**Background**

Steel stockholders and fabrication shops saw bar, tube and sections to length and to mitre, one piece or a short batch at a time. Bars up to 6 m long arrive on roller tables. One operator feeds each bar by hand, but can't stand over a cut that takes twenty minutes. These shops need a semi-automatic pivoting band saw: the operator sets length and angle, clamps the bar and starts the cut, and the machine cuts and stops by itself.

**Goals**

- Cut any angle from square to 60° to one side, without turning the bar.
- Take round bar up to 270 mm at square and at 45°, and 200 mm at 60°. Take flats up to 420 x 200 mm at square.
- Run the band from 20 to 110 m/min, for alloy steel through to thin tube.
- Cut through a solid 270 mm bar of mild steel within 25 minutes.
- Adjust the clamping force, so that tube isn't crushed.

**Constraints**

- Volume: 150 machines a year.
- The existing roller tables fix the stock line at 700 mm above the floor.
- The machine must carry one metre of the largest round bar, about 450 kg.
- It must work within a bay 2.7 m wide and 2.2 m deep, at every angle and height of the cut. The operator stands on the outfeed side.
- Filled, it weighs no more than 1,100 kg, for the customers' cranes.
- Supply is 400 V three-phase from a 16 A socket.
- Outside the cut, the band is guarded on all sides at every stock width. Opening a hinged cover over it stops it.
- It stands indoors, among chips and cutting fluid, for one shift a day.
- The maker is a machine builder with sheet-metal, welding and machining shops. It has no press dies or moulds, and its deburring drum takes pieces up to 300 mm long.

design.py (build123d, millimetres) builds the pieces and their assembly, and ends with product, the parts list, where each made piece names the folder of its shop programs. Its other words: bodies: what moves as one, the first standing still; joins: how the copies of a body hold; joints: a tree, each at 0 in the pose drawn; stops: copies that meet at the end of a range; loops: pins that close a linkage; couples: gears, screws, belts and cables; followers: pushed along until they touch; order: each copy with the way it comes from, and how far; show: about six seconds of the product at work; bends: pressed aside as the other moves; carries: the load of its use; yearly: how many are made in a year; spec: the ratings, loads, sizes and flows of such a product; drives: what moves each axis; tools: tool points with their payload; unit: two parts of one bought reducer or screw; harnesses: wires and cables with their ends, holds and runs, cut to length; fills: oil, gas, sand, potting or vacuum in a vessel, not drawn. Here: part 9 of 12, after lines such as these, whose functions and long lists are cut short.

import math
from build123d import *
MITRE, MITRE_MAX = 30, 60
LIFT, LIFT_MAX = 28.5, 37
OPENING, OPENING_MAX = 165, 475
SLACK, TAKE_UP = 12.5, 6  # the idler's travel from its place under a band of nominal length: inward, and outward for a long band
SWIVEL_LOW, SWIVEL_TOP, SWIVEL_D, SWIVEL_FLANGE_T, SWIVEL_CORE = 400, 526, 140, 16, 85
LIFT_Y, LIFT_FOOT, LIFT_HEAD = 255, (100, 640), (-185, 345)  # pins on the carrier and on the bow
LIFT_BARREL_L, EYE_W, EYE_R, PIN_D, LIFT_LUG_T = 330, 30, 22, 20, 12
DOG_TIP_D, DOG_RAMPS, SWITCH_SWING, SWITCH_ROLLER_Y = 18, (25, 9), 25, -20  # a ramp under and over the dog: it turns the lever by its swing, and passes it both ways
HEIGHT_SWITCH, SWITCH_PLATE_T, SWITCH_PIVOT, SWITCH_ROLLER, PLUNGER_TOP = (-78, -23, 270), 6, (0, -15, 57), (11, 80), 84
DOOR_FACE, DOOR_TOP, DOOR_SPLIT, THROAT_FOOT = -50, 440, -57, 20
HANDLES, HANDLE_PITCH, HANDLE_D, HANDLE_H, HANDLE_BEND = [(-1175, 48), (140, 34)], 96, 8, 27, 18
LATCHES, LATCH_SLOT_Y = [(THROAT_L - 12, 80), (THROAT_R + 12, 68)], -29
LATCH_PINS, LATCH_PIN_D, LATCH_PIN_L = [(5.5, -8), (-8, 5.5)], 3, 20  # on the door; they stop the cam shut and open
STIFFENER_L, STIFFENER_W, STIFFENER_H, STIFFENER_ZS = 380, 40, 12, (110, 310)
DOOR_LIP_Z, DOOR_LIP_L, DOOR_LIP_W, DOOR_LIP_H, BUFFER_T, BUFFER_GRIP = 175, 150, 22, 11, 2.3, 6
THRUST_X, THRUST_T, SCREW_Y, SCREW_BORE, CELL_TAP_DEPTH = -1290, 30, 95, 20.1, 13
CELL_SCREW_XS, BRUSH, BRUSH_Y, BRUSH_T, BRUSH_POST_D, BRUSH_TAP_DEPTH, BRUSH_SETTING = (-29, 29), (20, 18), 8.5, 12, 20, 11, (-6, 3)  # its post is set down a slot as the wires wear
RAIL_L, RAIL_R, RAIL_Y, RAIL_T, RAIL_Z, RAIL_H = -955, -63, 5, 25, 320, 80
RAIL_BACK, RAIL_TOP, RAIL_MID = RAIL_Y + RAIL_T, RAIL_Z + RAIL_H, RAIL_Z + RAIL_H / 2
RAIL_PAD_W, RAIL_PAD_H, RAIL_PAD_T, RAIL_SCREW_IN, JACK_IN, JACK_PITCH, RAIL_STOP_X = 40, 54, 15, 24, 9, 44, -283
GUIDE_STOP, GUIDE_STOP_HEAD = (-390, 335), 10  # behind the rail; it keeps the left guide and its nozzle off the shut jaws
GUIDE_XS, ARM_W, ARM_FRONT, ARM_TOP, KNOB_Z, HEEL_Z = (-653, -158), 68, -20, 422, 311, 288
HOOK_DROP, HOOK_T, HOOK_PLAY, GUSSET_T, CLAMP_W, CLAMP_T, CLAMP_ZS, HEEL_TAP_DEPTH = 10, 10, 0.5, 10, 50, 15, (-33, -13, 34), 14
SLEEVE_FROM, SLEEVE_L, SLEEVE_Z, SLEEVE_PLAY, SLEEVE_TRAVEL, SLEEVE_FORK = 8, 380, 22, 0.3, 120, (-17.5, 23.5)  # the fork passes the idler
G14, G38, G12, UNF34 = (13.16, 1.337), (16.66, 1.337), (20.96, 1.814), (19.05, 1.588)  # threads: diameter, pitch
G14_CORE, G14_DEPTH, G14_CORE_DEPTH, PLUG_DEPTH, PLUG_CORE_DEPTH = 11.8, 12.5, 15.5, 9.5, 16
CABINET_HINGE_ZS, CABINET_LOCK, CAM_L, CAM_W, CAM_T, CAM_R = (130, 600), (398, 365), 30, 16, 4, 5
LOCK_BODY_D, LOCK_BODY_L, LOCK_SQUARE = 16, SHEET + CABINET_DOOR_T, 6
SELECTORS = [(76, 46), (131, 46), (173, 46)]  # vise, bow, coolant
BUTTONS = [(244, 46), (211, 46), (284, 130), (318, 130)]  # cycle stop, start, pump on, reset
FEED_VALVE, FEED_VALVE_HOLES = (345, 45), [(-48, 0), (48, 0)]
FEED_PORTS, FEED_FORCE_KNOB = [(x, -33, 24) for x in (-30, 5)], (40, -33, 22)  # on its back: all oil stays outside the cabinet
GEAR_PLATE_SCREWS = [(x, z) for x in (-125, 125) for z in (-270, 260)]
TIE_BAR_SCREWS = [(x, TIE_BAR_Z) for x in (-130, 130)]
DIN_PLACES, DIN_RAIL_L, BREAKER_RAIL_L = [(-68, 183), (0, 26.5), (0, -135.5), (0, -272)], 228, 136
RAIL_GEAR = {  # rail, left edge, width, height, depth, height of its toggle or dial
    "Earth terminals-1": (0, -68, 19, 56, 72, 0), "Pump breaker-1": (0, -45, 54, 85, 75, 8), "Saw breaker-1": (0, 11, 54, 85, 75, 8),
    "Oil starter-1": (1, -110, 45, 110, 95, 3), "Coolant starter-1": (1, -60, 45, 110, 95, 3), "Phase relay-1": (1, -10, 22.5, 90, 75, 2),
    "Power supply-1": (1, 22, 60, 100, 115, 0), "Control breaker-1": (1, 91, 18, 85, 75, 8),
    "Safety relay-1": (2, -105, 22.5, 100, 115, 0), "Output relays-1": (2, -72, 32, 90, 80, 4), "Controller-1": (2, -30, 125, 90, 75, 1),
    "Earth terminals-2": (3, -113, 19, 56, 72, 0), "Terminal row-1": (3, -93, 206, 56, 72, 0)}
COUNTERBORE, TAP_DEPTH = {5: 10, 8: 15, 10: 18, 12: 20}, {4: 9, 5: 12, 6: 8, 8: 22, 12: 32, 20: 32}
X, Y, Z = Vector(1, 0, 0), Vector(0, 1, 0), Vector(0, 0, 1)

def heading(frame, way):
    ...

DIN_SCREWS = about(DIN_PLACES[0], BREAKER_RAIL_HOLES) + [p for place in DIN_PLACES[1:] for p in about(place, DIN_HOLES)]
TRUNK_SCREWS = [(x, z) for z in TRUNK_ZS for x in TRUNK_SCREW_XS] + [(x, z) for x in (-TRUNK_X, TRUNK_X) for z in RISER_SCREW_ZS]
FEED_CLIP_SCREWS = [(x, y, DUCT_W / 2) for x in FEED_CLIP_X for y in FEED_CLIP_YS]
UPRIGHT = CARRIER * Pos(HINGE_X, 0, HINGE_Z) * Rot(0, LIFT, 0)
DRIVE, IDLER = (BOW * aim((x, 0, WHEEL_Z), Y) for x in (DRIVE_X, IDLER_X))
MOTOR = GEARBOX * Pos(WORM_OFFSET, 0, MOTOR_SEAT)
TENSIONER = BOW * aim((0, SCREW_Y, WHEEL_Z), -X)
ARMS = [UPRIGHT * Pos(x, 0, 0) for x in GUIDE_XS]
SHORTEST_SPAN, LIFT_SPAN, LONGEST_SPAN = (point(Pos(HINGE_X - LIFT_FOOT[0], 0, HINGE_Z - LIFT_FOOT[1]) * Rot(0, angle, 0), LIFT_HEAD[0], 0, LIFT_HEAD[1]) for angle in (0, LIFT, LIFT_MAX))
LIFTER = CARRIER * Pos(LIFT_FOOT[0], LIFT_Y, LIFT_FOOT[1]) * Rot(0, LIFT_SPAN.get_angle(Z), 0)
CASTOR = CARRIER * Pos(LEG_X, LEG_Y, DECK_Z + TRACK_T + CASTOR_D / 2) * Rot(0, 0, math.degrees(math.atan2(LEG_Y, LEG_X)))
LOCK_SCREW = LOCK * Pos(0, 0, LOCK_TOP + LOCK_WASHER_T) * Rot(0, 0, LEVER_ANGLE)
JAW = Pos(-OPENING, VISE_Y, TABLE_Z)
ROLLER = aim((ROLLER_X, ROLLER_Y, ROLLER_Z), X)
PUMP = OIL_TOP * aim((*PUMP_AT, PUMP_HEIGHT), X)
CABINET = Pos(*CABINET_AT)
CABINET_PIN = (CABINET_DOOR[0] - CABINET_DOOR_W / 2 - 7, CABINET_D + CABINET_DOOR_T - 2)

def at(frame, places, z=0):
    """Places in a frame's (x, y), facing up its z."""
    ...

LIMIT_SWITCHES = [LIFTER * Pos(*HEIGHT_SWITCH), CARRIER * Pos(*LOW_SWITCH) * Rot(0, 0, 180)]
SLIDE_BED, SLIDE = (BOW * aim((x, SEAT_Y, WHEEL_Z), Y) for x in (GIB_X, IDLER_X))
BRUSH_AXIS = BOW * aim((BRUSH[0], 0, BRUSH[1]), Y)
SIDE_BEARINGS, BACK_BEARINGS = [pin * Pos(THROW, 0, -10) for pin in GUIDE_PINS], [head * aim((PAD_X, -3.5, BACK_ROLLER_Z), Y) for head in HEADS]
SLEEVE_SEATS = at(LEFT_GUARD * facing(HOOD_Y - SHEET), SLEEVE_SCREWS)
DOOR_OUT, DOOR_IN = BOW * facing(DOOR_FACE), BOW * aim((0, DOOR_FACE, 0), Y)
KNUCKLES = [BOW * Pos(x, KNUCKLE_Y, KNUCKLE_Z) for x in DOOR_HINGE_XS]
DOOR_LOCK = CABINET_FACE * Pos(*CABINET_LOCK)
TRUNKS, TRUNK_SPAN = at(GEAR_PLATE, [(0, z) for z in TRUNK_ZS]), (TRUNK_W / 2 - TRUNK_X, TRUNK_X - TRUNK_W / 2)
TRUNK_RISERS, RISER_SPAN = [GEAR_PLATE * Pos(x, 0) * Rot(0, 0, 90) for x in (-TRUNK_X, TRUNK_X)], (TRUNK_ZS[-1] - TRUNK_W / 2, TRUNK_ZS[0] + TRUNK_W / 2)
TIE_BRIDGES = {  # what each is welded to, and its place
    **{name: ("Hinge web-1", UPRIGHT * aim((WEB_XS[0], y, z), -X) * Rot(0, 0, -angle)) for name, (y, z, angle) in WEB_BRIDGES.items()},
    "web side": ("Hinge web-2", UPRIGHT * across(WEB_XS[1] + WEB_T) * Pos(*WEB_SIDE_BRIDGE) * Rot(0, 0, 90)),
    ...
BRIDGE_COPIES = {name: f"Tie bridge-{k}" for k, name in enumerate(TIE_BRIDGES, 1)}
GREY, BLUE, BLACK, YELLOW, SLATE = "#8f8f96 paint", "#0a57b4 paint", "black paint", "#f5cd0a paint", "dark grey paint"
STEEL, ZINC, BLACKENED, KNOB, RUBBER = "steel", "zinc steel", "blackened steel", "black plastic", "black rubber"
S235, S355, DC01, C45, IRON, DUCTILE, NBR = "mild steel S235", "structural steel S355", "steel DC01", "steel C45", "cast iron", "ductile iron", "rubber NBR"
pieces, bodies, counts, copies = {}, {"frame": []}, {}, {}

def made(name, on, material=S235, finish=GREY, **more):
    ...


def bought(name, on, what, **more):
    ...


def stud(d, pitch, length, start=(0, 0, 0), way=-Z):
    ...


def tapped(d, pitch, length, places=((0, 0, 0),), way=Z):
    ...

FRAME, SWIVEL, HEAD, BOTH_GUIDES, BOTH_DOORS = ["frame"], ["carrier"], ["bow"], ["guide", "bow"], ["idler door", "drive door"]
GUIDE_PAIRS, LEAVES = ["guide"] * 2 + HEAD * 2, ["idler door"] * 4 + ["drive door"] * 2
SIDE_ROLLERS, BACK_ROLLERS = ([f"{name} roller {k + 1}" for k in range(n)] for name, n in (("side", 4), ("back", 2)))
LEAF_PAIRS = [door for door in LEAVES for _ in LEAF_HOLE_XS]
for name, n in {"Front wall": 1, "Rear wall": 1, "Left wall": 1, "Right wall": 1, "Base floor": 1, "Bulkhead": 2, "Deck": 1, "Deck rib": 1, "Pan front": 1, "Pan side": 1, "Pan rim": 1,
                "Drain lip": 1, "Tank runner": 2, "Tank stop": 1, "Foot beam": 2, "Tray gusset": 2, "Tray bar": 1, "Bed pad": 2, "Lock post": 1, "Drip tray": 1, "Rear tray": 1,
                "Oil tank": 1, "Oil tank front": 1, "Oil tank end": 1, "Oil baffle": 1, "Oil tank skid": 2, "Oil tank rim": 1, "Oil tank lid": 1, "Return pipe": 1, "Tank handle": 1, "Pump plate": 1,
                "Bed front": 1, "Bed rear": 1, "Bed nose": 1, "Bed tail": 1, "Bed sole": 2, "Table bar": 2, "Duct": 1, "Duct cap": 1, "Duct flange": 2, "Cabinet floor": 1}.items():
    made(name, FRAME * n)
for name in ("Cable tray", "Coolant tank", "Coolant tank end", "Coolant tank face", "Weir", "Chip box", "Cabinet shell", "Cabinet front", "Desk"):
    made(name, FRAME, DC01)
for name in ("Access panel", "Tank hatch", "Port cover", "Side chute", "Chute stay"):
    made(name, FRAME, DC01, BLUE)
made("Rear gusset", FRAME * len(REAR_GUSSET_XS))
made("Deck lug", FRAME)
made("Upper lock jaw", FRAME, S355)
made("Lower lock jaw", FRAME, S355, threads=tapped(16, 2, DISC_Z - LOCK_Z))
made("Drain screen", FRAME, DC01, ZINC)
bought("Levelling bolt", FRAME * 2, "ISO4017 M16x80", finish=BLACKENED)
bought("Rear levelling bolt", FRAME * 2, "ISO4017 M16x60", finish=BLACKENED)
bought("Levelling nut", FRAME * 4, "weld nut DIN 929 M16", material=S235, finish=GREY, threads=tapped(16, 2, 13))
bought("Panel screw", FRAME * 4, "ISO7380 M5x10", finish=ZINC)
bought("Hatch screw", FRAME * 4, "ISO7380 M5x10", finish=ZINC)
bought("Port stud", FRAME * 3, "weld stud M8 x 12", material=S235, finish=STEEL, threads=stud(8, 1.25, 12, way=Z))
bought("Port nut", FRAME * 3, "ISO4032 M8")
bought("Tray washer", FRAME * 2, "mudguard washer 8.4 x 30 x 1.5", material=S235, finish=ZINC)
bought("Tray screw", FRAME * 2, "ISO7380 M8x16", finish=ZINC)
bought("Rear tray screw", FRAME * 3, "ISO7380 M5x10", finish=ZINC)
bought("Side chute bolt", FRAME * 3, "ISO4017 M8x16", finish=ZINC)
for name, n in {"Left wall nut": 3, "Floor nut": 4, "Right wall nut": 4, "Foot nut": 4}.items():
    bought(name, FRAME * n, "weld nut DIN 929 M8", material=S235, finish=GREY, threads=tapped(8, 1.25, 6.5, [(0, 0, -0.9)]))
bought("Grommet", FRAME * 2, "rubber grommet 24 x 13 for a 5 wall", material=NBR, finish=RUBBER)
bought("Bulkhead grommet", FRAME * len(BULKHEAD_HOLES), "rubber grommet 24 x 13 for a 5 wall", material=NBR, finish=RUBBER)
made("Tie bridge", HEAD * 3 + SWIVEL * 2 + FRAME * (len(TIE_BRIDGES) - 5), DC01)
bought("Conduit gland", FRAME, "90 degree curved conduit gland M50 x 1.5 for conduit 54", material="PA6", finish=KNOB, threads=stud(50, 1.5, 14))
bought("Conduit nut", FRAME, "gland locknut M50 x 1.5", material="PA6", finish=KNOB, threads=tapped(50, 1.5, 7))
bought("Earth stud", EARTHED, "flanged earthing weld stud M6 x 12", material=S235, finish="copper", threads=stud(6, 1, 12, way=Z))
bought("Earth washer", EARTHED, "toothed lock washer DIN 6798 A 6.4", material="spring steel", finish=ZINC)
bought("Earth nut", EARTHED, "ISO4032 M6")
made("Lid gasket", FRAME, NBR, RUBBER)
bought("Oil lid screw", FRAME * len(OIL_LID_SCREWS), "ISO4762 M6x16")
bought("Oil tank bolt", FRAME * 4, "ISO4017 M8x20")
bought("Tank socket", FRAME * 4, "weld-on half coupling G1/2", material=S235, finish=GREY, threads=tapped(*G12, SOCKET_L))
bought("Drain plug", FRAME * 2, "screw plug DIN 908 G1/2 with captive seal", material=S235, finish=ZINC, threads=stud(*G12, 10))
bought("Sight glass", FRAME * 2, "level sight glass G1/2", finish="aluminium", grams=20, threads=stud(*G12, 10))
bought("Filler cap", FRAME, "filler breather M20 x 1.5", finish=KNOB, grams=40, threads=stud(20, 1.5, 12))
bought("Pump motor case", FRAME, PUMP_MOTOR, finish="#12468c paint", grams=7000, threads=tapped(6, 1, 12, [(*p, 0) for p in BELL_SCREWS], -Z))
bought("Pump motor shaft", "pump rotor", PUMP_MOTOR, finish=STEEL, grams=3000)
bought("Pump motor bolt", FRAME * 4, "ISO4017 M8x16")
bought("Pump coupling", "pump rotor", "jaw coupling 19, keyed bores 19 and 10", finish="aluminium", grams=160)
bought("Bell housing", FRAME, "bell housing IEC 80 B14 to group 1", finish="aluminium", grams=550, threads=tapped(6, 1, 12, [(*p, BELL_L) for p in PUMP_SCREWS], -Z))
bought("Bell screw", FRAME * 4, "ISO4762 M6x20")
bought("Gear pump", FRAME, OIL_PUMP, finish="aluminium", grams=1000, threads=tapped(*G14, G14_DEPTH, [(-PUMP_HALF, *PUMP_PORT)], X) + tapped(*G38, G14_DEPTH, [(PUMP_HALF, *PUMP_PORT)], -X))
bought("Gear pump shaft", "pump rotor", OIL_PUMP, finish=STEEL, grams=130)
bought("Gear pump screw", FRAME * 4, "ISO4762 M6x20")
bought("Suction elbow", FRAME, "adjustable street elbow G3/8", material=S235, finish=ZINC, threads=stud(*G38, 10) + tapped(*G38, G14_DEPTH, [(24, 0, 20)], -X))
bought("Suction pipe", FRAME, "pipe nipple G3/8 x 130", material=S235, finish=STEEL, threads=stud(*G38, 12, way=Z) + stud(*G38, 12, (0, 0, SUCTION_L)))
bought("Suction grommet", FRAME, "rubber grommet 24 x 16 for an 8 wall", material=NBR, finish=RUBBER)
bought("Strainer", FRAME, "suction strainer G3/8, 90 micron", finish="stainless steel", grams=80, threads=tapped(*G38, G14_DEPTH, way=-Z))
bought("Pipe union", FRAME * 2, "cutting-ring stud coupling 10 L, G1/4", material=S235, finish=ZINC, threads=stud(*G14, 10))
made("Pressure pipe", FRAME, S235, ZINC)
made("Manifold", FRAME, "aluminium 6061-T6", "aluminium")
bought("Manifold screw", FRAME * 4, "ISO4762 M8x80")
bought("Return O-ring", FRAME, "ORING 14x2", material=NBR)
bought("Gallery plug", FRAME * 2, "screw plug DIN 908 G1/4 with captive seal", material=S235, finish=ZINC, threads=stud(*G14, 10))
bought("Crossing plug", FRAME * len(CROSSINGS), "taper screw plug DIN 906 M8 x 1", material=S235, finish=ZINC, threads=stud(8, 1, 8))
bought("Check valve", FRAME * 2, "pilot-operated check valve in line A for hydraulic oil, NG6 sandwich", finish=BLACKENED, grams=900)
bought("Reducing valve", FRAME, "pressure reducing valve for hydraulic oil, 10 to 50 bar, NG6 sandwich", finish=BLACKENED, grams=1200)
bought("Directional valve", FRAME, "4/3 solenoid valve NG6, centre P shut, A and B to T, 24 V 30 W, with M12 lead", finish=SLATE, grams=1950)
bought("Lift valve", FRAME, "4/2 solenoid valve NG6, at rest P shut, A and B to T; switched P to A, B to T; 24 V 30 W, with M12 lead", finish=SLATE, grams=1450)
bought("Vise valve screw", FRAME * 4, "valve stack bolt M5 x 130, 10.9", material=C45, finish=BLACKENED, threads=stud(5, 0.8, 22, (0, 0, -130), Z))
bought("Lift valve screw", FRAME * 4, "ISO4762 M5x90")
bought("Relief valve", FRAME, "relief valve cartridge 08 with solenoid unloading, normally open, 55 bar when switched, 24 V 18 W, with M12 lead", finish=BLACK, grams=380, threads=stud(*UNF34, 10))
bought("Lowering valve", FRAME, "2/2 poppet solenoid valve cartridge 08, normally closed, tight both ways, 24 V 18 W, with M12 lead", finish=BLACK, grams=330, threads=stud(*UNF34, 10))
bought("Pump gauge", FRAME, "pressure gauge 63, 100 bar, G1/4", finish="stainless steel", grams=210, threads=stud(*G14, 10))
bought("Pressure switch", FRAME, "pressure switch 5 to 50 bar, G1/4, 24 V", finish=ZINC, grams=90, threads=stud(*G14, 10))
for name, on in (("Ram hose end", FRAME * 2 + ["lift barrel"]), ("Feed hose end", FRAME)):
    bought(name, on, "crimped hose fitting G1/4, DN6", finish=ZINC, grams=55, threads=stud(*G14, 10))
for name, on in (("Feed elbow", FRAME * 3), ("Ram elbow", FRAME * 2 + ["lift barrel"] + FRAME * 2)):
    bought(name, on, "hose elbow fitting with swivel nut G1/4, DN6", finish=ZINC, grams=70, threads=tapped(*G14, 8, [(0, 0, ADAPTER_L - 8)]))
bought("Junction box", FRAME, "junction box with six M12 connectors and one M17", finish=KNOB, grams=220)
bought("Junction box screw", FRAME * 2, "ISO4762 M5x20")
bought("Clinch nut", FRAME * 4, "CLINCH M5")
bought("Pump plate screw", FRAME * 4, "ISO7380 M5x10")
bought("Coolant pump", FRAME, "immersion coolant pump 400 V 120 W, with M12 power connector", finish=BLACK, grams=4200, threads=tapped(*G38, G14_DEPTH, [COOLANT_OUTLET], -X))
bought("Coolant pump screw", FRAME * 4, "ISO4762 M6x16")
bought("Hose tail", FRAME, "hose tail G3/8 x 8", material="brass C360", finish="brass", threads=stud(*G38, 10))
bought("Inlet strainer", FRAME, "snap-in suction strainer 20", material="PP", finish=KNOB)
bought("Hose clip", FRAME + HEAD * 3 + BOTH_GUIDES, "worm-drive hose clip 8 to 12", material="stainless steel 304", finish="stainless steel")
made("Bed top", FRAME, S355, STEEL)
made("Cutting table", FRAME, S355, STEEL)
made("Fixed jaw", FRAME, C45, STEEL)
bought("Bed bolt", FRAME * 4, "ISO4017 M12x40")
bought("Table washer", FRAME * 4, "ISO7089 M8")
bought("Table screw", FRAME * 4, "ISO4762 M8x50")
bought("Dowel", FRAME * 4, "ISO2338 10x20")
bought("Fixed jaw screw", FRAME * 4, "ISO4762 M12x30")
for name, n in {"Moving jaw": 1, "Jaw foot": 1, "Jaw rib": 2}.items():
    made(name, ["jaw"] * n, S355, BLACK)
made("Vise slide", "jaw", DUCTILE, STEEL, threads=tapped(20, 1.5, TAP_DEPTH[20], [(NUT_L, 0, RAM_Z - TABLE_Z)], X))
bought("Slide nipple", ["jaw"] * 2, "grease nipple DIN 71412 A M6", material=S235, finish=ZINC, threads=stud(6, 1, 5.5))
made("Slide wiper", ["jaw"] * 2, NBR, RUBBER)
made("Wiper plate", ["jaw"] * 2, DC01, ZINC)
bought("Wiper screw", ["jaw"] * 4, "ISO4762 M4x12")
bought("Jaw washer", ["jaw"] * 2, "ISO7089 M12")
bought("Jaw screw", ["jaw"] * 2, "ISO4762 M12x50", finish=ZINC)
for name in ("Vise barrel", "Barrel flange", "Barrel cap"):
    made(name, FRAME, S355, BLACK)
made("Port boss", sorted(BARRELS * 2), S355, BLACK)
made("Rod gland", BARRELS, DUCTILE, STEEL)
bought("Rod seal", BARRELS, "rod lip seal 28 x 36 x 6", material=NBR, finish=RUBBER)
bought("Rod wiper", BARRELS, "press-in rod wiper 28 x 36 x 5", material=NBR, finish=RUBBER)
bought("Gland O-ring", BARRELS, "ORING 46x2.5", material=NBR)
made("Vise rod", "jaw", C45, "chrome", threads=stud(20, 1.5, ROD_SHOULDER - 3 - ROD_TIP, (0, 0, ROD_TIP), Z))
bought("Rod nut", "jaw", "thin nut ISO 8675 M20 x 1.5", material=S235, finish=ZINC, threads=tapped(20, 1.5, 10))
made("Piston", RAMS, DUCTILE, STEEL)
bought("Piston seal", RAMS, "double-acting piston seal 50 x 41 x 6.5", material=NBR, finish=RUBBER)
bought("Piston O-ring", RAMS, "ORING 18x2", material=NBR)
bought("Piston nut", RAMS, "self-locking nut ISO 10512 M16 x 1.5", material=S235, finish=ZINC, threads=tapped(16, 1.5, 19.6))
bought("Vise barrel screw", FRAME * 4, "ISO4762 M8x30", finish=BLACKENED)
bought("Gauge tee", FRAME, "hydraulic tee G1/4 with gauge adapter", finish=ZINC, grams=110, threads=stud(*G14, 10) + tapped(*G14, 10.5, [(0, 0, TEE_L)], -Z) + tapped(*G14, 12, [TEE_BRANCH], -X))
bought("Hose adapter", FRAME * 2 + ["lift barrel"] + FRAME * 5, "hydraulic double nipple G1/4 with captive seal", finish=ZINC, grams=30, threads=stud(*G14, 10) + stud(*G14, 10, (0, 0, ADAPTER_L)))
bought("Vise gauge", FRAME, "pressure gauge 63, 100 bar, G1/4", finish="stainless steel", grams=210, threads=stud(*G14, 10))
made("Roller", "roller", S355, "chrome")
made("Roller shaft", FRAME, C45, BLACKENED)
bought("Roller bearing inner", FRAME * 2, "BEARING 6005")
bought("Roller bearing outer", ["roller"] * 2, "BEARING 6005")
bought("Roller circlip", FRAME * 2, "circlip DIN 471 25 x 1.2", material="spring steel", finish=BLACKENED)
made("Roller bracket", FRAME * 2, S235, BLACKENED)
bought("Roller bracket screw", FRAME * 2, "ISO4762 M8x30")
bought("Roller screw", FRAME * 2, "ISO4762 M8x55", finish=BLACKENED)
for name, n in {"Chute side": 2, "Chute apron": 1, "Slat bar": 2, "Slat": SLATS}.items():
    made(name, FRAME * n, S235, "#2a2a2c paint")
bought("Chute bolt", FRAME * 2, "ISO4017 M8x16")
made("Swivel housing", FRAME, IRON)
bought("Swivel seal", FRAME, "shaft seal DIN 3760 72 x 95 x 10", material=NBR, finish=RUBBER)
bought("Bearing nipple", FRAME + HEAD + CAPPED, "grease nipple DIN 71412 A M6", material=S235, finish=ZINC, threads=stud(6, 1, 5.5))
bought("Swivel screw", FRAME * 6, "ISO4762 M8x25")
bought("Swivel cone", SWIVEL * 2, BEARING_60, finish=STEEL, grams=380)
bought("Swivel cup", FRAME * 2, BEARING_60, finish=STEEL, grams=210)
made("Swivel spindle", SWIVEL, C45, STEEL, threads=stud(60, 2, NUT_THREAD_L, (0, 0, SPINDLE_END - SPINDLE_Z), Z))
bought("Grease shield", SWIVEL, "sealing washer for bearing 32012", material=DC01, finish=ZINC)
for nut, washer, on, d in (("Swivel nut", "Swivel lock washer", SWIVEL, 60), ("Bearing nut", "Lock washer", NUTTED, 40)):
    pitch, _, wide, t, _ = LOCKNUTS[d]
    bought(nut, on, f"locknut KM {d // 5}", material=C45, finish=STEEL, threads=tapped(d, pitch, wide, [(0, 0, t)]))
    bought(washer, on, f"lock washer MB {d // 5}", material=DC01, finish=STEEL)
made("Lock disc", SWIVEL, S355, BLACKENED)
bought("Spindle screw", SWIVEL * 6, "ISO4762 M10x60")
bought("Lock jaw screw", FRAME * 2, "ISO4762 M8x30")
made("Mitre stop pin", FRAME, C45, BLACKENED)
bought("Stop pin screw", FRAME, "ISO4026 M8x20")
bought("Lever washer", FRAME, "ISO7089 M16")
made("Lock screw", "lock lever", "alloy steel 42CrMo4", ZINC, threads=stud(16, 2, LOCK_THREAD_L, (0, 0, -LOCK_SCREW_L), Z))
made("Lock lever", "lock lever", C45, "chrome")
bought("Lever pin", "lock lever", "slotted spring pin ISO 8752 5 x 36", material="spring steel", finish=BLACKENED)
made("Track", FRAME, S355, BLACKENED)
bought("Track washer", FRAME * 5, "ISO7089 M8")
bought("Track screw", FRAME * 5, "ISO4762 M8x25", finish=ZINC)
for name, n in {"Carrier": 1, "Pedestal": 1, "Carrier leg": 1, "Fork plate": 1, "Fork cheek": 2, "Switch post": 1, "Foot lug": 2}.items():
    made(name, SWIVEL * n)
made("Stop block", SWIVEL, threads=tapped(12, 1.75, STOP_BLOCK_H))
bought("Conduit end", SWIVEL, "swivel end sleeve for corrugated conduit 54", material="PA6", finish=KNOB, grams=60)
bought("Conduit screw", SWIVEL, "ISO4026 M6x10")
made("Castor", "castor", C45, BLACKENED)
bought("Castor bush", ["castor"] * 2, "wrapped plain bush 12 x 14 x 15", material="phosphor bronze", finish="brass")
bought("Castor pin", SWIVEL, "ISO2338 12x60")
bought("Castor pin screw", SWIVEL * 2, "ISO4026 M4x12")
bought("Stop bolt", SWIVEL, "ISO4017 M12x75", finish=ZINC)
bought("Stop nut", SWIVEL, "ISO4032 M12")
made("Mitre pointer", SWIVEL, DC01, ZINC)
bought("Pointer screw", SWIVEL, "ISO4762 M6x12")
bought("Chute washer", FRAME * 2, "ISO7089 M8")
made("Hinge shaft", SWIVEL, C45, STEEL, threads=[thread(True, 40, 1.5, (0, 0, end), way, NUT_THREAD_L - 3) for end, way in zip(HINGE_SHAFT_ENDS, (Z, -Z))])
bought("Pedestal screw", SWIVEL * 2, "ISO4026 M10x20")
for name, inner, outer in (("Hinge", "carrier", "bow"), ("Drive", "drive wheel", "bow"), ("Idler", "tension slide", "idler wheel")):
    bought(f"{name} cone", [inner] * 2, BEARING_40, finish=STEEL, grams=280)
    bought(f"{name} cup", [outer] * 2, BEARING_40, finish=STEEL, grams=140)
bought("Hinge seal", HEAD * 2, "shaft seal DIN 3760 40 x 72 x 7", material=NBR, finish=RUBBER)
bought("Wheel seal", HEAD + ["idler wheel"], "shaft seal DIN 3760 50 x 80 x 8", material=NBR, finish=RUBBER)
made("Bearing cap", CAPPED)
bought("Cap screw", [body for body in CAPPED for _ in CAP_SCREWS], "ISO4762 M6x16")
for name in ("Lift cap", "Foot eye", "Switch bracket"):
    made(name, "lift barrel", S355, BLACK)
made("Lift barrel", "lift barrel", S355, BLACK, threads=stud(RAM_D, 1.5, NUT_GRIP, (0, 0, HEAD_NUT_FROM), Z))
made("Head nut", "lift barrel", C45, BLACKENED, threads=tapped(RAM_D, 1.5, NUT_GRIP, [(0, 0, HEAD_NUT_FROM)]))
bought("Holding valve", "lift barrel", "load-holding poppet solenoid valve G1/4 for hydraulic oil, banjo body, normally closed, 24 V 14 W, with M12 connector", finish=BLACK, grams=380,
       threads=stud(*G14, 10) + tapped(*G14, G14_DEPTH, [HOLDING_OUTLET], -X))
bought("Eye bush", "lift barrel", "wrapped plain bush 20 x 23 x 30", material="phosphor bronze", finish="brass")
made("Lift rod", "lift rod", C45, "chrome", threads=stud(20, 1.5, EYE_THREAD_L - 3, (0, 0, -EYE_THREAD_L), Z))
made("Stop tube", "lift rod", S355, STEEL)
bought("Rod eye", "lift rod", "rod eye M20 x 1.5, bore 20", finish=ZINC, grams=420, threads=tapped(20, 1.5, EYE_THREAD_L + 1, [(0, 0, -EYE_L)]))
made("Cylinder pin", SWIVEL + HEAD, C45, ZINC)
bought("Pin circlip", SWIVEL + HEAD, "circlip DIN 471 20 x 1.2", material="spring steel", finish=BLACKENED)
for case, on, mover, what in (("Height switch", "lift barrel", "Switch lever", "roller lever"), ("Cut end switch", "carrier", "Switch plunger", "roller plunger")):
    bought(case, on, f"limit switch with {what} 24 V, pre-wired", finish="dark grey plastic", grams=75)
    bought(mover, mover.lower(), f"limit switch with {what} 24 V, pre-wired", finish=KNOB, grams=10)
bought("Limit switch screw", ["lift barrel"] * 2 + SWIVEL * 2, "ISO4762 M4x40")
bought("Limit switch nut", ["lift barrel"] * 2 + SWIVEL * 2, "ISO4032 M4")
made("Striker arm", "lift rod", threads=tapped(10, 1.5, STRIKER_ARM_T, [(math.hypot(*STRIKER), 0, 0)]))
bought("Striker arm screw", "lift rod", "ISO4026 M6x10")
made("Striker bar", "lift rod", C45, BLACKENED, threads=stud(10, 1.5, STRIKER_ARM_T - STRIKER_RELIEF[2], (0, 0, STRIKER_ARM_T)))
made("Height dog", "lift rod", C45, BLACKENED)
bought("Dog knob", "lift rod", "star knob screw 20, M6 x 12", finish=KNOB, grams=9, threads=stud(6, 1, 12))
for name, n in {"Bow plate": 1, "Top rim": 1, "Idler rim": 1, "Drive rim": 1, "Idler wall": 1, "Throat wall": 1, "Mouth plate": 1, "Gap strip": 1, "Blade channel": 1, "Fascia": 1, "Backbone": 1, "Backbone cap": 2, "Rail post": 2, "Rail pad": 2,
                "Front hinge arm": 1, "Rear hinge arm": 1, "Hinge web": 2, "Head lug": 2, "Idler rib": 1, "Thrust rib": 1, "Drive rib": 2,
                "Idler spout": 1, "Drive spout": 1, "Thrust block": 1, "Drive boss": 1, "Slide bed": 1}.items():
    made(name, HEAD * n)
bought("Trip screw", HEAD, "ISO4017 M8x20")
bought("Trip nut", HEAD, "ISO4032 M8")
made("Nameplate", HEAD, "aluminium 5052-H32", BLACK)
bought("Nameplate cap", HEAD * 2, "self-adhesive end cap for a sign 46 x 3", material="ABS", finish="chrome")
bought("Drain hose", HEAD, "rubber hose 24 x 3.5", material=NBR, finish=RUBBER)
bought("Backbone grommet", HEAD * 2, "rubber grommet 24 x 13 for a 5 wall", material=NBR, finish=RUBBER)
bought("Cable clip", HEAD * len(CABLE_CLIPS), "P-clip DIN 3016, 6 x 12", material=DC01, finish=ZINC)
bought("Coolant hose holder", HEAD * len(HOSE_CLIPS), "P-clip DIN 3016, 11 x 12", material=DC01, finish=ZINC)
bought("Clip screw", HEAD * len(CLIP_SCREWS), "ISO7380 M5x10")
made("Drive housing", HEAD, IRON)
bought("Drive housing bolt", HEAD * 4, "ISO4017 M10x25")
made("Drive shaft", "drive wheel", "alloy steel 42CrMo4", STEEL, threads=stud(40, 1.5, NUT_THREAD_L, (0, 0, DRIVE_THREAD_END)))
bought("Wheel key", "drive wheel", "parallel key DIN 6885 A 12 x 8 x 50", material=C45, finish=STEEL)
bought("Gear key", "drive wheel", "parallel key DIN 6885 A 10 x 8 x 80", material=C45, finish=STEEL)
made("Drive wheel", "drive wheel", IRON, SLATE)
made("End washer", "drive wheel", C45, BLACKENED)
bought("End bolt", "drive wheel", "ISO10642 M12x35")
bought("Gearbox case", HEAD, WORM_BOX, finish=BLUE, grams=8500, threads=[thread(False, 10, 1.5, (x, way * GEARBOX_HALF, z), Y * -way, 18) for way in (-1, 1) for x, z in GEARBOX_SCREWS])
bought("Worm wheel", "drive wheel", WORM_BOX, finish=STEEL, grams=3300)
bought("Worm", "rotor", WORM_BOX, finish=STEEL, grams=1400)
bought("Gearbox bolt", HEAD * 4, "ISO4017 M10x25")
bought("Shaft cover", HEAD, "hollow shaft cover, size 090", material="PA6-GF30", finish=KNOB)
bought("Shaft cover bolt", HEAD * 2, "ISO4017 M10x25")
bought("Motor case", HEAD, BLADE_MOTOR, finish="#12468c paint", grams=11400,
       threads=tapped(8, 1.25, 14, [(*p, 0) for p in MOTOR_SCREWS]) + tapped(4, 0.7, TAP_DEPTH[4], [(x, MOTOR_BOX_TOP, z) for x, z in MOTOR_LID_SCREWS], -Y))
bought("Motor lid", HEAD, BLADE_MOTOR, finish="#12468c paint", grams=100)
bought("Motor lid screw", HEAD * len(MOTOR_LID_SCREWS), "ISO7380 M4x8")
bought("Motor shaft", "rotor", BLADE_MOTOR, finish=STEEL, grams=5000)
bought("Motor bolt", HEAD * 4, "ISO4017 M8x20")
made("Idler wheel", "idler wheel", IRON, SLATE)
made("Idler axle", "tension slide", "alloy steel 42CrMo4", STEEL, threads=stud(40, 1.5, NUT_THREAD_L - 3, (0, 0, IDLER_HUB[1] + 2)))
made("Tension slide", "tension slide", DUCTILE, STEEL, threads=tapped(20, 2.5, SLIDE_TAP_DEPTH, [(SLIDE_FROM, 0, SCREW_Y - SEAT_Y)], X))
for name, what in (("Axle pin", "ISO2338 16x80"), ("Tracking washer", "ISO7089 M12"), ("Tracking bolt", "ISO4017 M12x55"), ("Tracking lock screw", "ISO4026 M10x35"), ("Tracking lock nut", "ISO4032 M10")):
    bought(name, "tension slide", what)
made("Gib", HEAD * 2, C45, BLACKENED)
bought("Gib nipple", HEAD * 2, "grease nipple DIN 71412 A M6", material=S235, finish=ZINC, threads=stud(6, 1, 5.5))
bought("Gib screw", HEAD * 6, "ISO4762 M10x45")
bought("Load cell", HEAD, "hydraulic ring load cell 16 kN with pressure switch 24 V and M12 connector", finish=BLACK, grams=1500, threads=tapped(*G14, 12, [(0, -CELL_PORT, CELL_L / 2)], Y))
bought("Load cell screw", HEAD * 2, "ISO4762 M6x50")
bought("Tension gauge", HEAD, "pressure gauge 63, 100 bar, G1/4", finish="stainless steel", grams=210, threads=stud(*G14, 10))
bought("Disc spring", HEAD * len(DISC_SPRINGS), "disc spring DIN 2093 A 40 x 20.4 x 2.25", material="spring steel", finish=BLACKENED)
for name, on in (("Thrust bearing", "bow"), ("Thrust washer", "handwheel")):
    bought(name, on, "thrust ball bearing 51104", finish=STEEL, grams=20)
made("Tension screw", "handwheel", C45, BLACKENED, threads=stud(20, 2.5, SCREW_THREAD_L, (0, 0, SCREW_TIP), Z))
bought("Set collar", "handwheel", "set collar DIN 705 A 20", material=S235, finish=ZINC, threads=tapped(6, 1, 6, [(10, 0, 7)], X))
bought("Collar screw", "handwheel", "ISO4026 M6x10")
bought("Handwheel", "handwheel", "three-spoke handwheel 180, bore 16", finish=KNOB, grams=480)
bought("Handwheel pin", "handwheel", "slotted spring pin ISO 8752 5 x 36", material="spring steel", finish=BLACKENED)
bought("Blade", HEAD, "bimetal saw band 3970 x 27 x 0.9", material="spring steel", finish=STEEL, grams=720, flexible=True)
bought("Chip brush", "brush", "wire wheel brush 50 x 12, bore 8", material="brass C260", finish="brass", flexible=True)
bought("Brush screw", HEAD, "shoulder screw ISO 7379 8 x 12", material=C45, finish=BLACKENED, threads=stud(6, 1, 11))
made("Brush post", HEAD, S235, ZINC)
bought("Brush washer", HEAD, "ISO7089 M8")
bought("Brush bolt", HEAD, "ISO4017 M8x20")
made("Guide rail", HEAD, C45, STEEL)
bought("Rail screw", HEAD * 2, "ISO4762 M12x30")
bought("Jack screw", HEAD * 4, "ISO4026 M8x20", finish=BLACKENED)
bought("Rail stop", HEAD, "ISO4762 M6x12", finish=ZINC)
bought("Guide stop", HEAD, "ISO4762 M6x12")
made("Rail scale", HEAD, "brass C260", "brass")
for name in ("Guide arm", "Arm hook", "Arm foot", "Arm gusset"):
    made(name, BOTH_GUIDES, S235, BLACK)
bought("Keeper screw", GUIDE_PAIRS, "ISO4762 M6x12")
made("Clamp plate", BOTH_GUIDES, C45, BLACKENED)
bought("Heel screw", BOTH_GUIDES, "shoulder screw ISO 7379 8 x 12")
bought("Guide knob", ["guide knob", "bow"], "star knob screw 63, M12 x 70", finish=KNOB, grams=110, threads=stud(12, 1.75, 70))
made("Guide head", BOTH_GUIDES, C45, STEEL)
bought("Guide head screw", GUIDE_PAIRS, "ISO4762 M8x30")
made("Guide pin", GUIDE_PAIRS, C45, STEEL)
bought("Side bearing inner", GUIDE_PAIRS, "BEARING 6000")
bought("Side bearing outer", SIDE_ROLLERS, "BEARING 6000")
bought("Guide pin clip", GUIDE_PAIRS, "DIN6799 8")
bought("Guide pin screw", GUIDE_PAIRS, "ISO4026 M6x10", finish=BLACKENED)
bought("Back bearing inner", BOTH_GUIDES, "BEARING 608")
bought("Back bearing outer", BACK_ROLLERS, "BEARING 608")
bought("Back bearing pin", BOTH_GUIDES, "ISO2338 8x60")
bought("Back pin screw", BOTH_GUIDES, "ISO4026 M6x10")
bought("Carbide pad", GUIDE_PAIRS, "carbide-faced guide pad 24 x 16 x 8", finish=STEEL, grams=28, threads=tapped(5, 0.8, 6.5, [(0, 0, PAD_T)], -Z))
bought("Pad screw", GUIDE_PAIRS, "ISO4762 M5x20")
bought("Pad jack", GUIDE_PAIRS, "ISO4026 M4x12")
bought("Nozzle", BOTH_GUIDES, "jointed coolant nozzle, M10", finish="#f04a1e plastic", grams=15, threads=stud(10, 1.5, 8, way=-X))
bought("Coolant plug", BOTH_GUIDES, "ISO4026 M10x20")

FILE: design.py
bought("Coolant tap", BOTH_GUIDES, "mini ball valve M10 with hose tail 8", finish="chrome", grams=50, threads=stud(10, 1.5, 8))
bought("Hose tee", HEAD, "barbed hose tee 8 with fixing lug", material="brass C360", finish="brass")
made("Left guard", "guide", DC01, YELLOW)
made("Guard hood", "guide", DC01, YELLOW)
made("Guard sleeve", "guard sleeve", DC01, ZINC)
bought("Sleeve screw", ["guide"] * 2, "flat shoulder screw DIN 923 M4 x 2.5", material=C45, finish=ZINC, threads=stud(4, 0.7, 6))
bought("Sleeve nut", ["guide"] * 2, "ISO4032 M4")
made("Right guard", HEAD, DC01, YELLOW)
bought("Guard screw", GUIDE_PAIRS, "ISO7380 M5x8")

made("Idler door", "idler door", DC01, BLUE)
made("Drive door", "drive door", DC01, BLUE)
made("Door stiffener", [door for door in BOTH_DOORS for _ in STIFFENER_ZS], DC01, BLUE)
made("Door lip", BOTH_DOORS, DC01, BLUE)
bought("Door buffer", BOTH_DOORS, f"rubber edge trim for 2 sheet, {DOOR_LIP_L} long", material=NBR, finish=RUBBER)
bought("Frame leaf", HEAD * 6, "loose-pin hinge 42, flat leaf", material=S235, finish=BLACK)
bought("Door leaf", LEAVES, "loose-pin hinge 42, cranked leaf", material=S235, finish=BLACK)
bought("Leaf pin", HEAD * 6, "ISO2338 4x40")
bought("Frame leaf screw", HEAD * 12, "ISO10642 M5x10")
bought("Door leaf screw", LEAF_PAIRS, "ISO7380 M5x10", finish=ZINC)
bought("Door leaf nut", LEAF_PAIRS, "ISO4032 M5")
bought("Door handle", BOTH_DOORS, "bow handle 96", finish=KNOB, grams=25, threads=tapped(4, 0.7, 8, [(u * HANDLE_PITCH / 2, 0, 0) for u in (-1, 1)]))
bought("Handle screw", ["idler door"] * 2 + ["drive door"] * 2, "ISO7380 M4x8")
bought("Latch knob", ["idler latch", "drive latch"], "star knob screw 32, M6 x 30", finish=KNOB, grams=15, threads=stud(6, 1, 30))
bought("Latch nut", ["idler latch", "drive latch"], "ISO4032 M6")
bought("Latch washer", ["idler latch", "drive latch"], "bearing preload disc spring 12.8 x 7.2 x 0.25", material="spring steel", finish=STEEL, flexible=True)
made("Latch cam", ["idler latch", "drive latch"], C45, ZINC, threads=tapped(6, 1, LATCH_SLOT_Y - DOOR_FACE))
bought("Latch pin", [door for door in BOTH_DOORS for _ in LATCH_PINS], "flanged weld pin 3 x 20", material=S235, finish=BLUE)
bought("Door switch", HEAD * 2 + FRAME, "tongue interlock switch 24 V, two contacts, with M12 connector", finish="#c8202c plastic", grams=85)
bought("Door switch screw", HEAD * 4 + FRAME * 2, "ISO4762 M4x30")
bought("Switch tongue", BOTH_DOORS + ["cabinet door"], "interlock tongue", material="stainless steel 304", finish=STEEL, threads=tapped(4, 0.7, 5, [(0, 0, -7), (0, 0, 7)], Y))
made("Switch tab", "drive door", DC01, BLUE)
bought("Tongue screw", ["drive door"] * 2, "ISO7380 M4x8", finish=ZINC)

bought("Duct bolt", FRAME * 8, "ISO4017 M8x20")
bought("Duct nut", FRAME * 4, "ISO4032 M8")
bought("Duct grommet", FRAME * 2, "push-in rubber grommet 60", material=NBR, finish=RUBBER)
bought("Feed grommet", FRAME * 2, "rubber grommet 24 x 13 for a 5 wall", material=NBR, finish=RUBBER)
bought("Feed hose holder", FRAME * len(FEED_CLIP_SCREWS), "P-clip DIN 3016, 11 x 12", material=DC01, finish=ZINC)
bought("Feed clip screw", FRAME * len(FEED_CLIP_SCREWS), "ISO7380 M5x10")
bought("Cabinet foot", FRAME * 4, "levelling foot 40, M8", finish=KNOB, grams=35, threads=stud(8, 1.25, 12, way=Z))
made("Doorway lip", FRAME * 2, DC01)
made("Switch shelf", FRAME)
made("Cabinet door", "cabinet door", DC01, BLUE)
bought("Door seal", "cabinet door", "self-adhesive foam strip 14 x 5", material="EPDM foam", finish=RUBBER)
bought("Hinge post", FRAME * 2, "weld-on lift-off hinge 60, pin half", material=S235, finish=GREY)
bought("Hinge socket", ["cabinet door"] * 2, "weld-on lift-off hinge 60, socket half", material=S235, finish=BLUE)
KEY_LOCK = "quarter-turn lock M16 for a double-bit key"
bought("Cabinet lock", "cabinet door", KEY_LOCK, finish="chrome", grams=20, threads=stud(LOCK_BODY_D, 1.5, 15, way=Z))
bought("Lock insert", "cabinet latch", KEY_LOCK, finish="chrome", grams=10, threads=tapped(4, 0.7, TAP_DEPTH[4], [(0, 0, LOCK_BODY_L + CAM_T)], -Z))
for name, on in (("Cabinet lock nut", "cabinet door"), ("Gland nut", FRAME)):
    bought(name, on, "locknut M16 x 1.5", material=S235, finish=ZINC, threads=tapped(16, 1.5, 5))
bought("Cam screw", "cabinet latch", "ISO7380 M4x8")
bought("Cabinet cam", "cabinet latch", "tongue 30 for a quarter-turn lock, square 6", material=S235, finish=ZINC)
bought("Filter grille", FRAME, "snap-in outlet filter 155", material="ABS", finish="#d8d8d8 plastic", grams=150)
bought("Filter fan", FRAME, "snap-in filter fan 155, 24 V 5 W, 55 m3/h", material="ABS", finish="#d8d8d8 plastic", grams=450)
for head, behind, n, what, finish in (("Selector", "Selector contacts", len(SELECTORS), "selector switch 22, 24 V", KNOB),
                                      ("Pilot lamp", "Lamp holder", 1, "LED pilot lamp 22, 24 V 0.4 W", "white plastic"), ("Speed knob", "Potentiometer", 1, "potentiometer 22, 10 kilohm", KNOB),
                                      ("Stop button", "Stop contacts", 1, "emergency stop button 22, two contacts, 24 V", "red plastic"),
                                      ("Isolator", "Isolator body", 1, "lockable main switch 22, three poles, 400 V 20 A", "red plastic")):
    bought(head, FRAME * n, what, finish=finish, grams=30, threads=stud(22, 1, 16))
    bought(behind, FRAME * n, what, finish="dark grey plastic", grams=50, threads=tapped(22, 1, 16, way=-Z))
PUSH_BUTTON = "push button 22, 24 V"
for head, n, finish in (("Red button", 1, "red plastic"), ("Button", len(BUTTONS) - 1, "#1c6b45 plastic")):
    bought(head, FRAME * n, PUSH_BUTTON, finish=finish, grams=30, threads=stud(22, 1, 16))
bought("Button contacts", FRAME * len(BUTTONS), PUSH_BUTTON, finish="dark grey plastic", grams=50, threads=tapped(22, 1, 16, way=-Z))
bought("Stop disc", FRAME, "yellow backing disc 60 for a 22 device", material="PC", finish="#f2c400 plastic")
bought("Mains plug", FRAME, "mains plug IEC 60309, 400 V 16 A, five pins", finish="red plastic", grams=170)
bought("Mains gland", FRAME, "GLAND M16")
bought("Feed valve", FRAME, "feed control block: pressure-compensated flow valve 0.015 to 3 L/min and back-pressure valve 5 to 25 bar, with knobs", finish="aluminium", grams=1250,
       threads=tapped(6, 1, 12, [(*p, 0) for p in FEED_VALVE_HOLES]) + tapped(*G14, G14_DEPTH, FEED_PORTS, Y))
bought("Feed valve screw", FRAME * 2, "ISO4762 M6x12")
made("Gear plate", FRAME, S235, ZINC)
made("Tie bar", FRAME, S235, ZINC)
bought("Standoff", FRAME * len(GEAR_PLATE_SCREWS + TIE_BAR_SCREWS), "weld standoff M6 x 20", material=S235, finish=STEEL, threads=tapped(6, 1, 20))
bought("Gear plate screw", FRAME * 4, "ISO4762 M6x12")
bought("Tie bar screw", FRAME * len(TIE_BAR_SCREWS), "ISO4762 M6x12")
bought("Inverter", FRAME, "frequency inverter 400 V 1500 W with safe torque off", finish="dark grey plastic", grams=1500)
bought("Inverter screw", FRAME * 4, "ISO7380 M4x8")
bought("Breaker rail", FRAME, f"DIN rail 35 x 7.5 x {BREAKER_RAIL_L}", material=DC01, finish=ZINC)
bought("DIN rail", FRAME * 3, f"DIN rail 35 x 7.5 x {DIN_RAIL_L}", material=DC01, finish=ZINC)
bought("DIN rail screw", FRAME * len(DIN_SCREWS), "ISO7380 M4x8")
for duct, lid, n, (start, end) in (("Trunking", "Trunking lid", len(TRUNKS), TRUNK_SPAN), ("Riser trunking", "Riser lid", len(TRUNK_RISERS), RISER_SPAN)):
    bought(duct, FRAME * n, f"slotted trunking 25 x 60 x {end - start:g}", material="PVC", finish="grey plastic")
    bought(lid, FRAME * n, f"snap-on trunking lid 25 x {end - start:g}", material="PVC", finish="grey plastic")

bought("Trunking screw", FRAME * len(TRUNK_SCREWS), "ISO7380 M4x8")
for name, what, grams in (("Saw breaker", "circuit breaker 3-pole 400 V 10 A", 330), ("Pump breaker", "circuit breaker 3-pole 400 V 6 A", 330), ("Control breaker", "circuit breaker 1-pole 24 V 4 A", 110),
                          ("Power supply", "power supply 400 V to 24 V 120 W", 620), ("Phase relay", "phase sequence relay 400 V", 110),
                          ("Oil starter", "contactor with overload relay 400 V 1.9 A, coil 24 V", 480), ("Coolant starter", "contactor with overload relay 400 V 0.4 A, coil 24 V", 480),
                          ("Safety relay", "safety relay 24 V", 190), ("Output relays", "five coupling relays 24 V", 170), ("Controller", "logic controller 24 V, 16 inputs, 10 outputs", 380),
                          ("Terminal row", "terminal block, 40 ways, two tiers, with plug-in bridges, 400 V", 650), ("Earth terminals", "earth terminal block, 3 ways, two tiers", 70)):
    bought(name, FRAME * sum(copy.startswith(name) for copy in RAIL_GEAR), f"{what}, clip-on",
           finish={"Safety relay": "#f2c400 plastic", "Earth terminals": "#7fb41e plastic"}.get(name, "light grey plastic"), grams=grams)


def every(*names):
    """Copies by name: "Gib-1" is that one, "Gib" all of them."""
    return [copy for name in names for copy in copies.get(name, [name])]


def some(name, first, last):
    return ", ".join(f"{name}-{k}" for k in range(first, last + 1))


def onto(base, how, *names):
    return [[copy, base, how] for copy in every(*names)]


def paired(first, second, how):
    return [[a, b, how] for a, b in zip(every(first), every(second))]


# ======== Joins; welds are MIG fillets, but for the drawn-arc studs, the projection-welded nuts and what is spot-welded to the doors and the left guard
# Set screws, and the threads on bow, wheels and rams, take thread-locker; the swivel's flange, and the threads in the deck,
# the oil tank's lid and the coolant's passages, take sealant. Neither is listed as a join
joins = [
    *onto("Base floor-1", "weld", "Front wall", "Rear wall", "Left wall", "Right wall", "Bulkhead", "Foot beam", "Tank runner", "Tank stop"),
    *onto("Deck-1", "weld", "Front wall", "Rear wall", "Left wall", "Right wall", "Bulkhead", "Deck rib", "Pan front", "Pan side", "Pan rim", "Bed pad", "Lock post", "Drain lip", "Deck lug"),
    *onto("Front wall-1", "weld", "Left wall", "Right wall", "Bulkhead", "Foot beam", "Deck rib", "Tray gusset"),
    *onto("Rear wall-1", "weld", "Left wall", "Right wall", "Bulkhead", "Foot beam", "Deck rib", "Rear gusset"),
    *onto("Tray bar-1", "weld", "Tray gusset"), *onto("Left wall-1", "weld", "Left wall nut"), *onto("Base floor-1", "weld", "Floor nut"), *onto("Right wall-1", "weld", "Right wall nut"),
    *onto("Front wall-1", "weld", "Port stud"), *onto("Side chute-1", "weld", "Chute stay"), *onto("Drain lip-1", "rests", "Drain screen"),
    *onto("Pan front-1", "weld", "Pan side", "Pan rim"), *onto("Rear wall-1", "weld", "Pan rim"), *onto("Front wall-1", "weld", "Pan side"),
    *[[f"Levelling nut-{k + 1}", f"Foot beam-{k // 2 + 1}", "weld"] for k in range(4)], *onto("Right wall-1", "weld", "Cable tray", "Earth stud-1"),
    *onto("Oil tank-1", "weld", "Oil tank front", "Oil tank end", "Oil baffle", "Oil tank skid"), *onto("Oil tank rim-1", "weld", "Oil tank", "Oil tank front", "Oil tank end"),
    *onto("Oil tank front-1", "weld", "Tank socket-1", "Tank socket-2"), *onto("Oil tank lid-1", "weld", "Return pipe"),
    *[[clip, tail, "clamp"] for clip, tail in zip(every("Hose clip"), every("Hose tail", *["Hose tee"] * 3, "Coolant tap"))],
    *onto("Pressure pipe-1", "crimp", "Pipe union"),  # a nut draws a cutting ring into the pipe
    *onto("Coolant tank-1", "weld", "Coolant tank end", "Coolant tank face", "Weir"), *onto("Coolant tank face-1", "weld", "Tank handle", "Tank socket-3", "Tank socket-4"),
    *onto("Coolant tank-1", "press", "Clinch nut"), *[["Coolant tank-1", runner, "rests"] for runner in every("Tank runner")], *onto("Coolant tank-1", "rests", "Chip box"),
    *onto("Bed top-1", "weld", "Bed front", "Bed rear", "Bed nose", "Bed tail"), *onto("Bed front-1", "weld", "Bed sole", "Bed nose", "Bed tail"),
    *onto("Bed rear-1", "weld", "Bed sole", "Bed nose", "Bed tail", "Table bar"),
    *onto("Moving jaw-1", "weld", "Jaw foot", "Jaw rib"), *onto("Jaw foot-1", "weld", "Jaw rib"),
    *onto("Roller-1", "press", "Roller bearing outer"), *onto("Roller shaft-1", "snap", "Roller circlip"),
    *[[dowel, seat, "press"] for dowel, seat in zip(every("Dowel"), every("Bed pad", "Table bar"))],
    *onto("Vise barrel-1", "weld", "Barrel flange", "Barrel cap", "Port boss-1"), *onto("Barrel cap-1", "weld", "Port boss-2"), *paired("Rod wiper", "Rod gland", "press"),
    *paired("Piston seal", "Piston", "snap"), *onto("Lift barrel-1", "weld", "Lift cap", "Port boss-3", "Port boss-4", "Switch bracket"),
    *onto("Lift cap-1", "weld", "Foot eye"), *onto("Foot eye-1", "press", "Eye bush"),
    *[join for side in every("Chute side") for join in onto(side, "weld", "Chute apron", "Slat bar")], *[join for bar in every("Slat bar") for join in onto(bar, "weld", "Slat")],
    *onto("Swivel housing-1", "press", "Swivel cup", "Swivel seal"), *onto("Swivel spindle-1", "press", "Swivel cone-1"), *onto("Lock screw-1", "press", "Lever pin"),
    *onto("Carrier-1", "weld", "Pedestal", "Carrier leg", "Stop block", "Switch post", "Foot lug"), *onto("Carrier leg-1", "weld", "Fork plate"),
    *onto("Fork plate-1", "weld", "Fork cheek"), *onto("Castor pin-1", "press", "Fork cheek"), *onto("Castor-1", "press", "Castor bush"), *onto("Coolant pump-1", "snap", "Inlet strainer"),
    *onto("Bow plate-1", "weld", "Top rim", "Idler rim", "Drive rim", "Idler wall", "Throat wall", "Blade channel", "Backbone", "Rail post", "Hinge web", "Thrust block", "Drive boss", "Slide bed"),
    *onto("Mouth plate-1", "weld", "Bow plate", "Throat wall", "Drive rim"), *onto("Rail post-1", "weld", "Idler wall"), *onto("Rail post-2", "weld", "Throat wall", "Gap strip"),
    *onto("Bow plate-1", "weld", "Idler rib", "Thrust rib", "Drive rib"), *onto("Backbone-1", "weld", "Idler rib", "Thrust rib"),
    *onto("Thrust block-1", "weld", "Thrust rib"), *onto("Hinge web-2", "weld", "Drive rib"), *onto("Drive rib-1", "weld", "Front hinge arm"),
    *onto("Top rim-1", "weld", "Fascia"), *onto("Backbone-1", "weld", "Backbone cap", "Hinge web"), *paired("Rail pad", "Rail post", "weld"),
    *onto("Front hinge arm-1", "weld", "Hinge web"), *onto("Rear hinge arm-1", "weld", "Hinge web"), *onto("Hinge web-1", "weld", "Head lug"),
    *onto("Idler rim-1", "weld", "Idler spout"), *onto("Drive rim-1", "weld", "Drive spout"), *onto("Idler spout-1", "press", "Drain hose"), *onto("Fascia-1", "glue", "Nameplate", "Nameplate cap"),
    *onto("Front hinge arm-1", "press", "Hinge cup-1", "Hinge seal-1"), *onto("Rear hinge arm-1", "press", "Hinge cup-2", "Hinge seal-2"),
    *onto("Drive housing-1", "press", "Drive cup", "Wheel seal-1"), *onto("Drive shaft-1", "press", "Drive cone-1", "Drive wheel"), *onto("Idler wheel-1", "press", "Idler cup", "Wheel seal-2"),
    *[join for name in ("Arm hook", "Arm foot", "Arm gusset") for join in paired(name, "Guide arm", "weld")], *paired("Arm gusset", "Arm foot", "weld"),
    *onto("Tension slide-1", "press", "Axle pin"), *onto("Tension screw-1", "press", "Handwheel pin"), *onto("Guide rail-1", "glue", "Rail scale"),
    *paired("Pin circlip", "Cylinder pin", "snap"), *paired("Guide pin clip", "Guide pin", "snap"), *paired("Back bearing pin", "Guide head", "press"), *paired("Leaf pin", "Frame leaf", "press"),
    *onto("Idler door-1", "weld", "Switch tongue-1", "Door stiffener-1", "Door stiffener-2", "Door lip-1", "Latch pin-1", "Latch pin-2"), *paired("Door buffer", "Door lip", "glue"),
    *onto("Drive door-1", "weld", "Switch tab", "Door stiffener-3", "Door stiffener-4", "Door lip-2", "Latch pin-3", "Latch pin-4"), *onto("Left guard-1", "weld", "Guard hood"),
    *onto("Duct-1", "weld", "Duct flange", "Duct cap"), *onto("Cabinet floor-1", "weld", "Foot nut"), *paired("Duct grommet", "Duct flange", "press"),
    *onto("Cabinet shell-1", "weld", "Cabinet front", "Cabinet floor", "Desk", "Standoff", "Switch shelf", "Earth stud-2", "Earth stud-3"), *onto("Cabinet front-1", "weld", "Cabinet floor", "Doorway lip", "Hinge post"),
    *onto("Cabinet door-1", "weld", "Hinge socket", "Earth stud-4", "Switch tongue-3"), *onto("Cabinet door-1", "glue", "Door seal"), *onto("Cabinet shell-1", "snap", "Filter grille", "Filter fan"),
    *[[copy, every("Breaker rail", "DIN rail")[rail], "snap"] for copy, (rail, *_) in RAIL_GEAR.items()],
    *[[BRIDGE_COPIES[name], base, "weld"] for name, (base, _) in TIE_BRIDGES.items()],
    *paired("Trunking lid", "Trunking", "snap"), *paired("Riser lid", "Riser trunking", "snap"),
]


# ======== Joints
def joint(name, kind, on, moves, frame, axis=Z, span=None, **more):
    return {"name": name, "type": kind, "on": on, "moves": moves, "at": frame.position, "axis": heading(frame, axis), **({"range": span} if span else {}), **more}


LEVER_TURN, KNOB_TURN, LATCH_TURN, DOOR_SWING, CABINET_SWING = 12, 90, 90, 179.5, 226
GUIDE_TRAVEL = [RAIL_L + RAIL_PAD_W + CLAMP_W / 2 - GUIDE_XS[0], GUIDE_STOP[0] - (GUIDE_STOP_HEAD + CLAMP_W) / 2 - GUIDE_XS[0]]

joints = [
    joint("mitre lock", "screw", "frame", "lock lever", LOCK_SCREW, Z, [0, LEVER_TURN], pitch=2),  # the turn that frees the disc; short of full mitre the lever swings further
    joint("mitre", "hinge", "frame", "carrier", Pos(0, 0, SWIVEL_TOP), -Z, [-MITRE, MITRE_MAX - MITRE], after={"mitre lock": LEVER_TURN}, holds_by=["Upper lock jaw-1", "Lock disc-1"]),
    joint("castor", "hinge", "carrier", "castor", CASTOR, X),
    joint("lift", "hinge", "carrier", "bow", UPRIGHT * Pos(0, LIFT_Y, 0), Y, [-LIFT, LIFT_MAX - LIFT], holds_by=["Lift barrel-1", "Piston-2"]),  # the holding valve locks the oil in
    joint("lift pivot", "hinge", "carrier", "lift barrel", LIFTER, Y),
    joint("lift stroke", "slide", "lift barrel", "lift rod", LIFTER * Pos(0, 0, LIFT_BARREL_L), Z, [span.length - LIFT_SPAN.length for span in (SHORTEST_SPAN, LONGEST_SPAN)]),
    joint("height switch", "hinge", "lift barrel", "switch lever", LIMIT_SWITCHES[0] * Pos(*SWITCH_PIVOT), Y, [-20, SWITCH_SWING]),
    joint("cut end switch", "slide", "carrier", "switch plunger", LIMIT_SWITCHES[1] * Pos(*SWITCH_PIVOT), Z, [-4, 0]),
    joint("blade", "hinge", "bow", "drive wheel", DRIVE),
    joint("motor", "hinge", "bow", "rotor", MOTOR),
    joint("handwheel", "hinge", "bow", "handwheel", TENSIONER * Pos(0, 0, -THRUST_X), Z, [0, SLACK / 2.5 * 360]),
    joint("tension", "slide", "bow", "tension slide", SLIDE, X, [0, SLACK]),  # under a band of nominal length; a longer one lets it out by up to TAKE_UP
    joint("idler", "hinge", "tension slide", "idler wheel", IDLER),
    joint("guide", "slide", "bow", "guide", ARMS[0] * Pos(0, RAIL_Y, RAIL_MID), X, GUIDE_TRAVEL, after={"guide knob": KNOB_TURN}, holds_by=["Clamp plate-1", "Guide rail-1"]),
    joint("guide knob", "screw", "guide", "guide knob", ARMS[0] * Pos(0, ARM_FRONT, KNOB_Z), -Y, [0, KNOB_TURN], pitch=1.75),  # the turn that frees the clamp; the knob can be screwed right out
    joint("guard sleeve", "slide", "guide", "guard sleeve", SLEEVE_SEATS[0], X, [-SLEEVE_TRAVEL, 0]),
    *[joint(roller, "hinge", on, roller, place) for roller, on, place in zip(SIDE_ROLLERS + BACK_ROLLERS, GUIDE_PAIRS + BOTH_GUIDES, SIDE_BEARINGS + BACK_BEARINGS)],
    joint("brush", "hinge", "bow", "brush", BRUSH_AXIS * Pos(0, 0, BRUSH_Y)),
    joint("vise", "slide", "frame", "jaw", JAW, X, [OPENING - OPENING_MAX, OPENING]),
    joint("roller", "hinge", "frame", "roller", ROLLER),
    joint("oil pump", "hinge", "frame", "pump rotor", PUMP),
    # A door is lifted by hand, and fully open it rests past centre on the fascia
    *[joint(f"{side} door", "hinge", "bow", f"{side} door", knuckle, -X, [0, DOOR_SWING], after={f"{side} latch": LATCH_TURN}, holds_by="hand")
      for side, knuckle in (("idler", KNUCKLES[0]), ("drive", KNUCKLES[-1]))],
    *[joint(f"{side} latch", "hinge", f"{side} door", f"{side} latch", place, Z, [0, LATCH_TURN], holds_by=[washer, f"{side.title()} door-1"])
      for side, place, washer in zip(("idler", "drive"), at(DOOR_OUT, LATCHES), every("Latch washer"))],
    joint("cabinet door", "hinge", "frame", "cabinet door", CABINET * Pos(*CABINET_PIN, CABINET_HINGE_ZS[0]), Z, [0, CABINET_SWING], after={"cabinet latch": LATCH_TURN}, lifts_off=True),
    joint("cabinet latch", "hinge", "cabinet door", "cabinet latch", DOOR_LOCK, Z, [0, LATCH_TURN]),
]
stops = [{"joint": name, "at": value, "between": [a, b]} for name, value, a, b in (
    ("mitre", -MITRE, "Lock disc-1", "Mitre stop pin-1"), ("mitre", MITRE_MAX - MITRE, "Lock disc-1", "Mitre stop pin-1"),
    ("lift", -LIFT, "Front hinge arm-1", "Stop bolt-1"), ("lift", LIFT_MAX - LIFT, "Stop tube-1", "Rod gland-2"),
    ("vise", OPENING, "Moving jaw-1", "Fixed jaw-1"), ("vise", OPENING - OPENING_MAX, "Piston-1", "Barrel cap-1"),
    ("tension", 0, "Idler wheel-1", "Blade-1"), ("tension", SLACK, "Idler axle-1", "Slide bed-1"),
    ("guide", GUIDE_TRAVEL[0], "Clamp plate-1", "Rail pad-1"), ("guide", GUIDE_TRAVEL[1], *every("Clamp plate-1", "Guide stop")),
    ("guard sleeve", -SLEEVE_TRAVEL, "Guard sleeve-1", "Sleeve screw-1"), ("guard sleeve", 0, "Guard sleeve-1", "Sleeve screw-2"),
    ("idler latch", 0, "Latch cam-1", "Latch pin-1"), ("idler latch", LATCH_TURN, "Latch cam-1", "Latch pin-2"),
    ("drive latch", 0, "Latch cam-2", "Latch pin-3"), ("drive latch", LATCH_TURN, "Latch cam-2", "Latch pin-4"),
    ("cabinet latch", 0, "Lock insert-1", "Cabinet lock-1"), ("cabinet latch", LATCH_TURN, "Lock insert-1", "Cabinet lock-1"),
    ("idler door", 0, "Idler door-1", "Idler rim-1"), ("drive door", 0, "Drive door-1", "Drive rim-1"), ("cabinet door", 0, "Cabinet door-1", "Cabinet front-1"),
    ("idler door", DOOR_SWING, *every("Door leaf screw-1", "Fascia")), ("drive door", DOOR_SWING, *every("Door leaf screw-9", "Fascia")))]
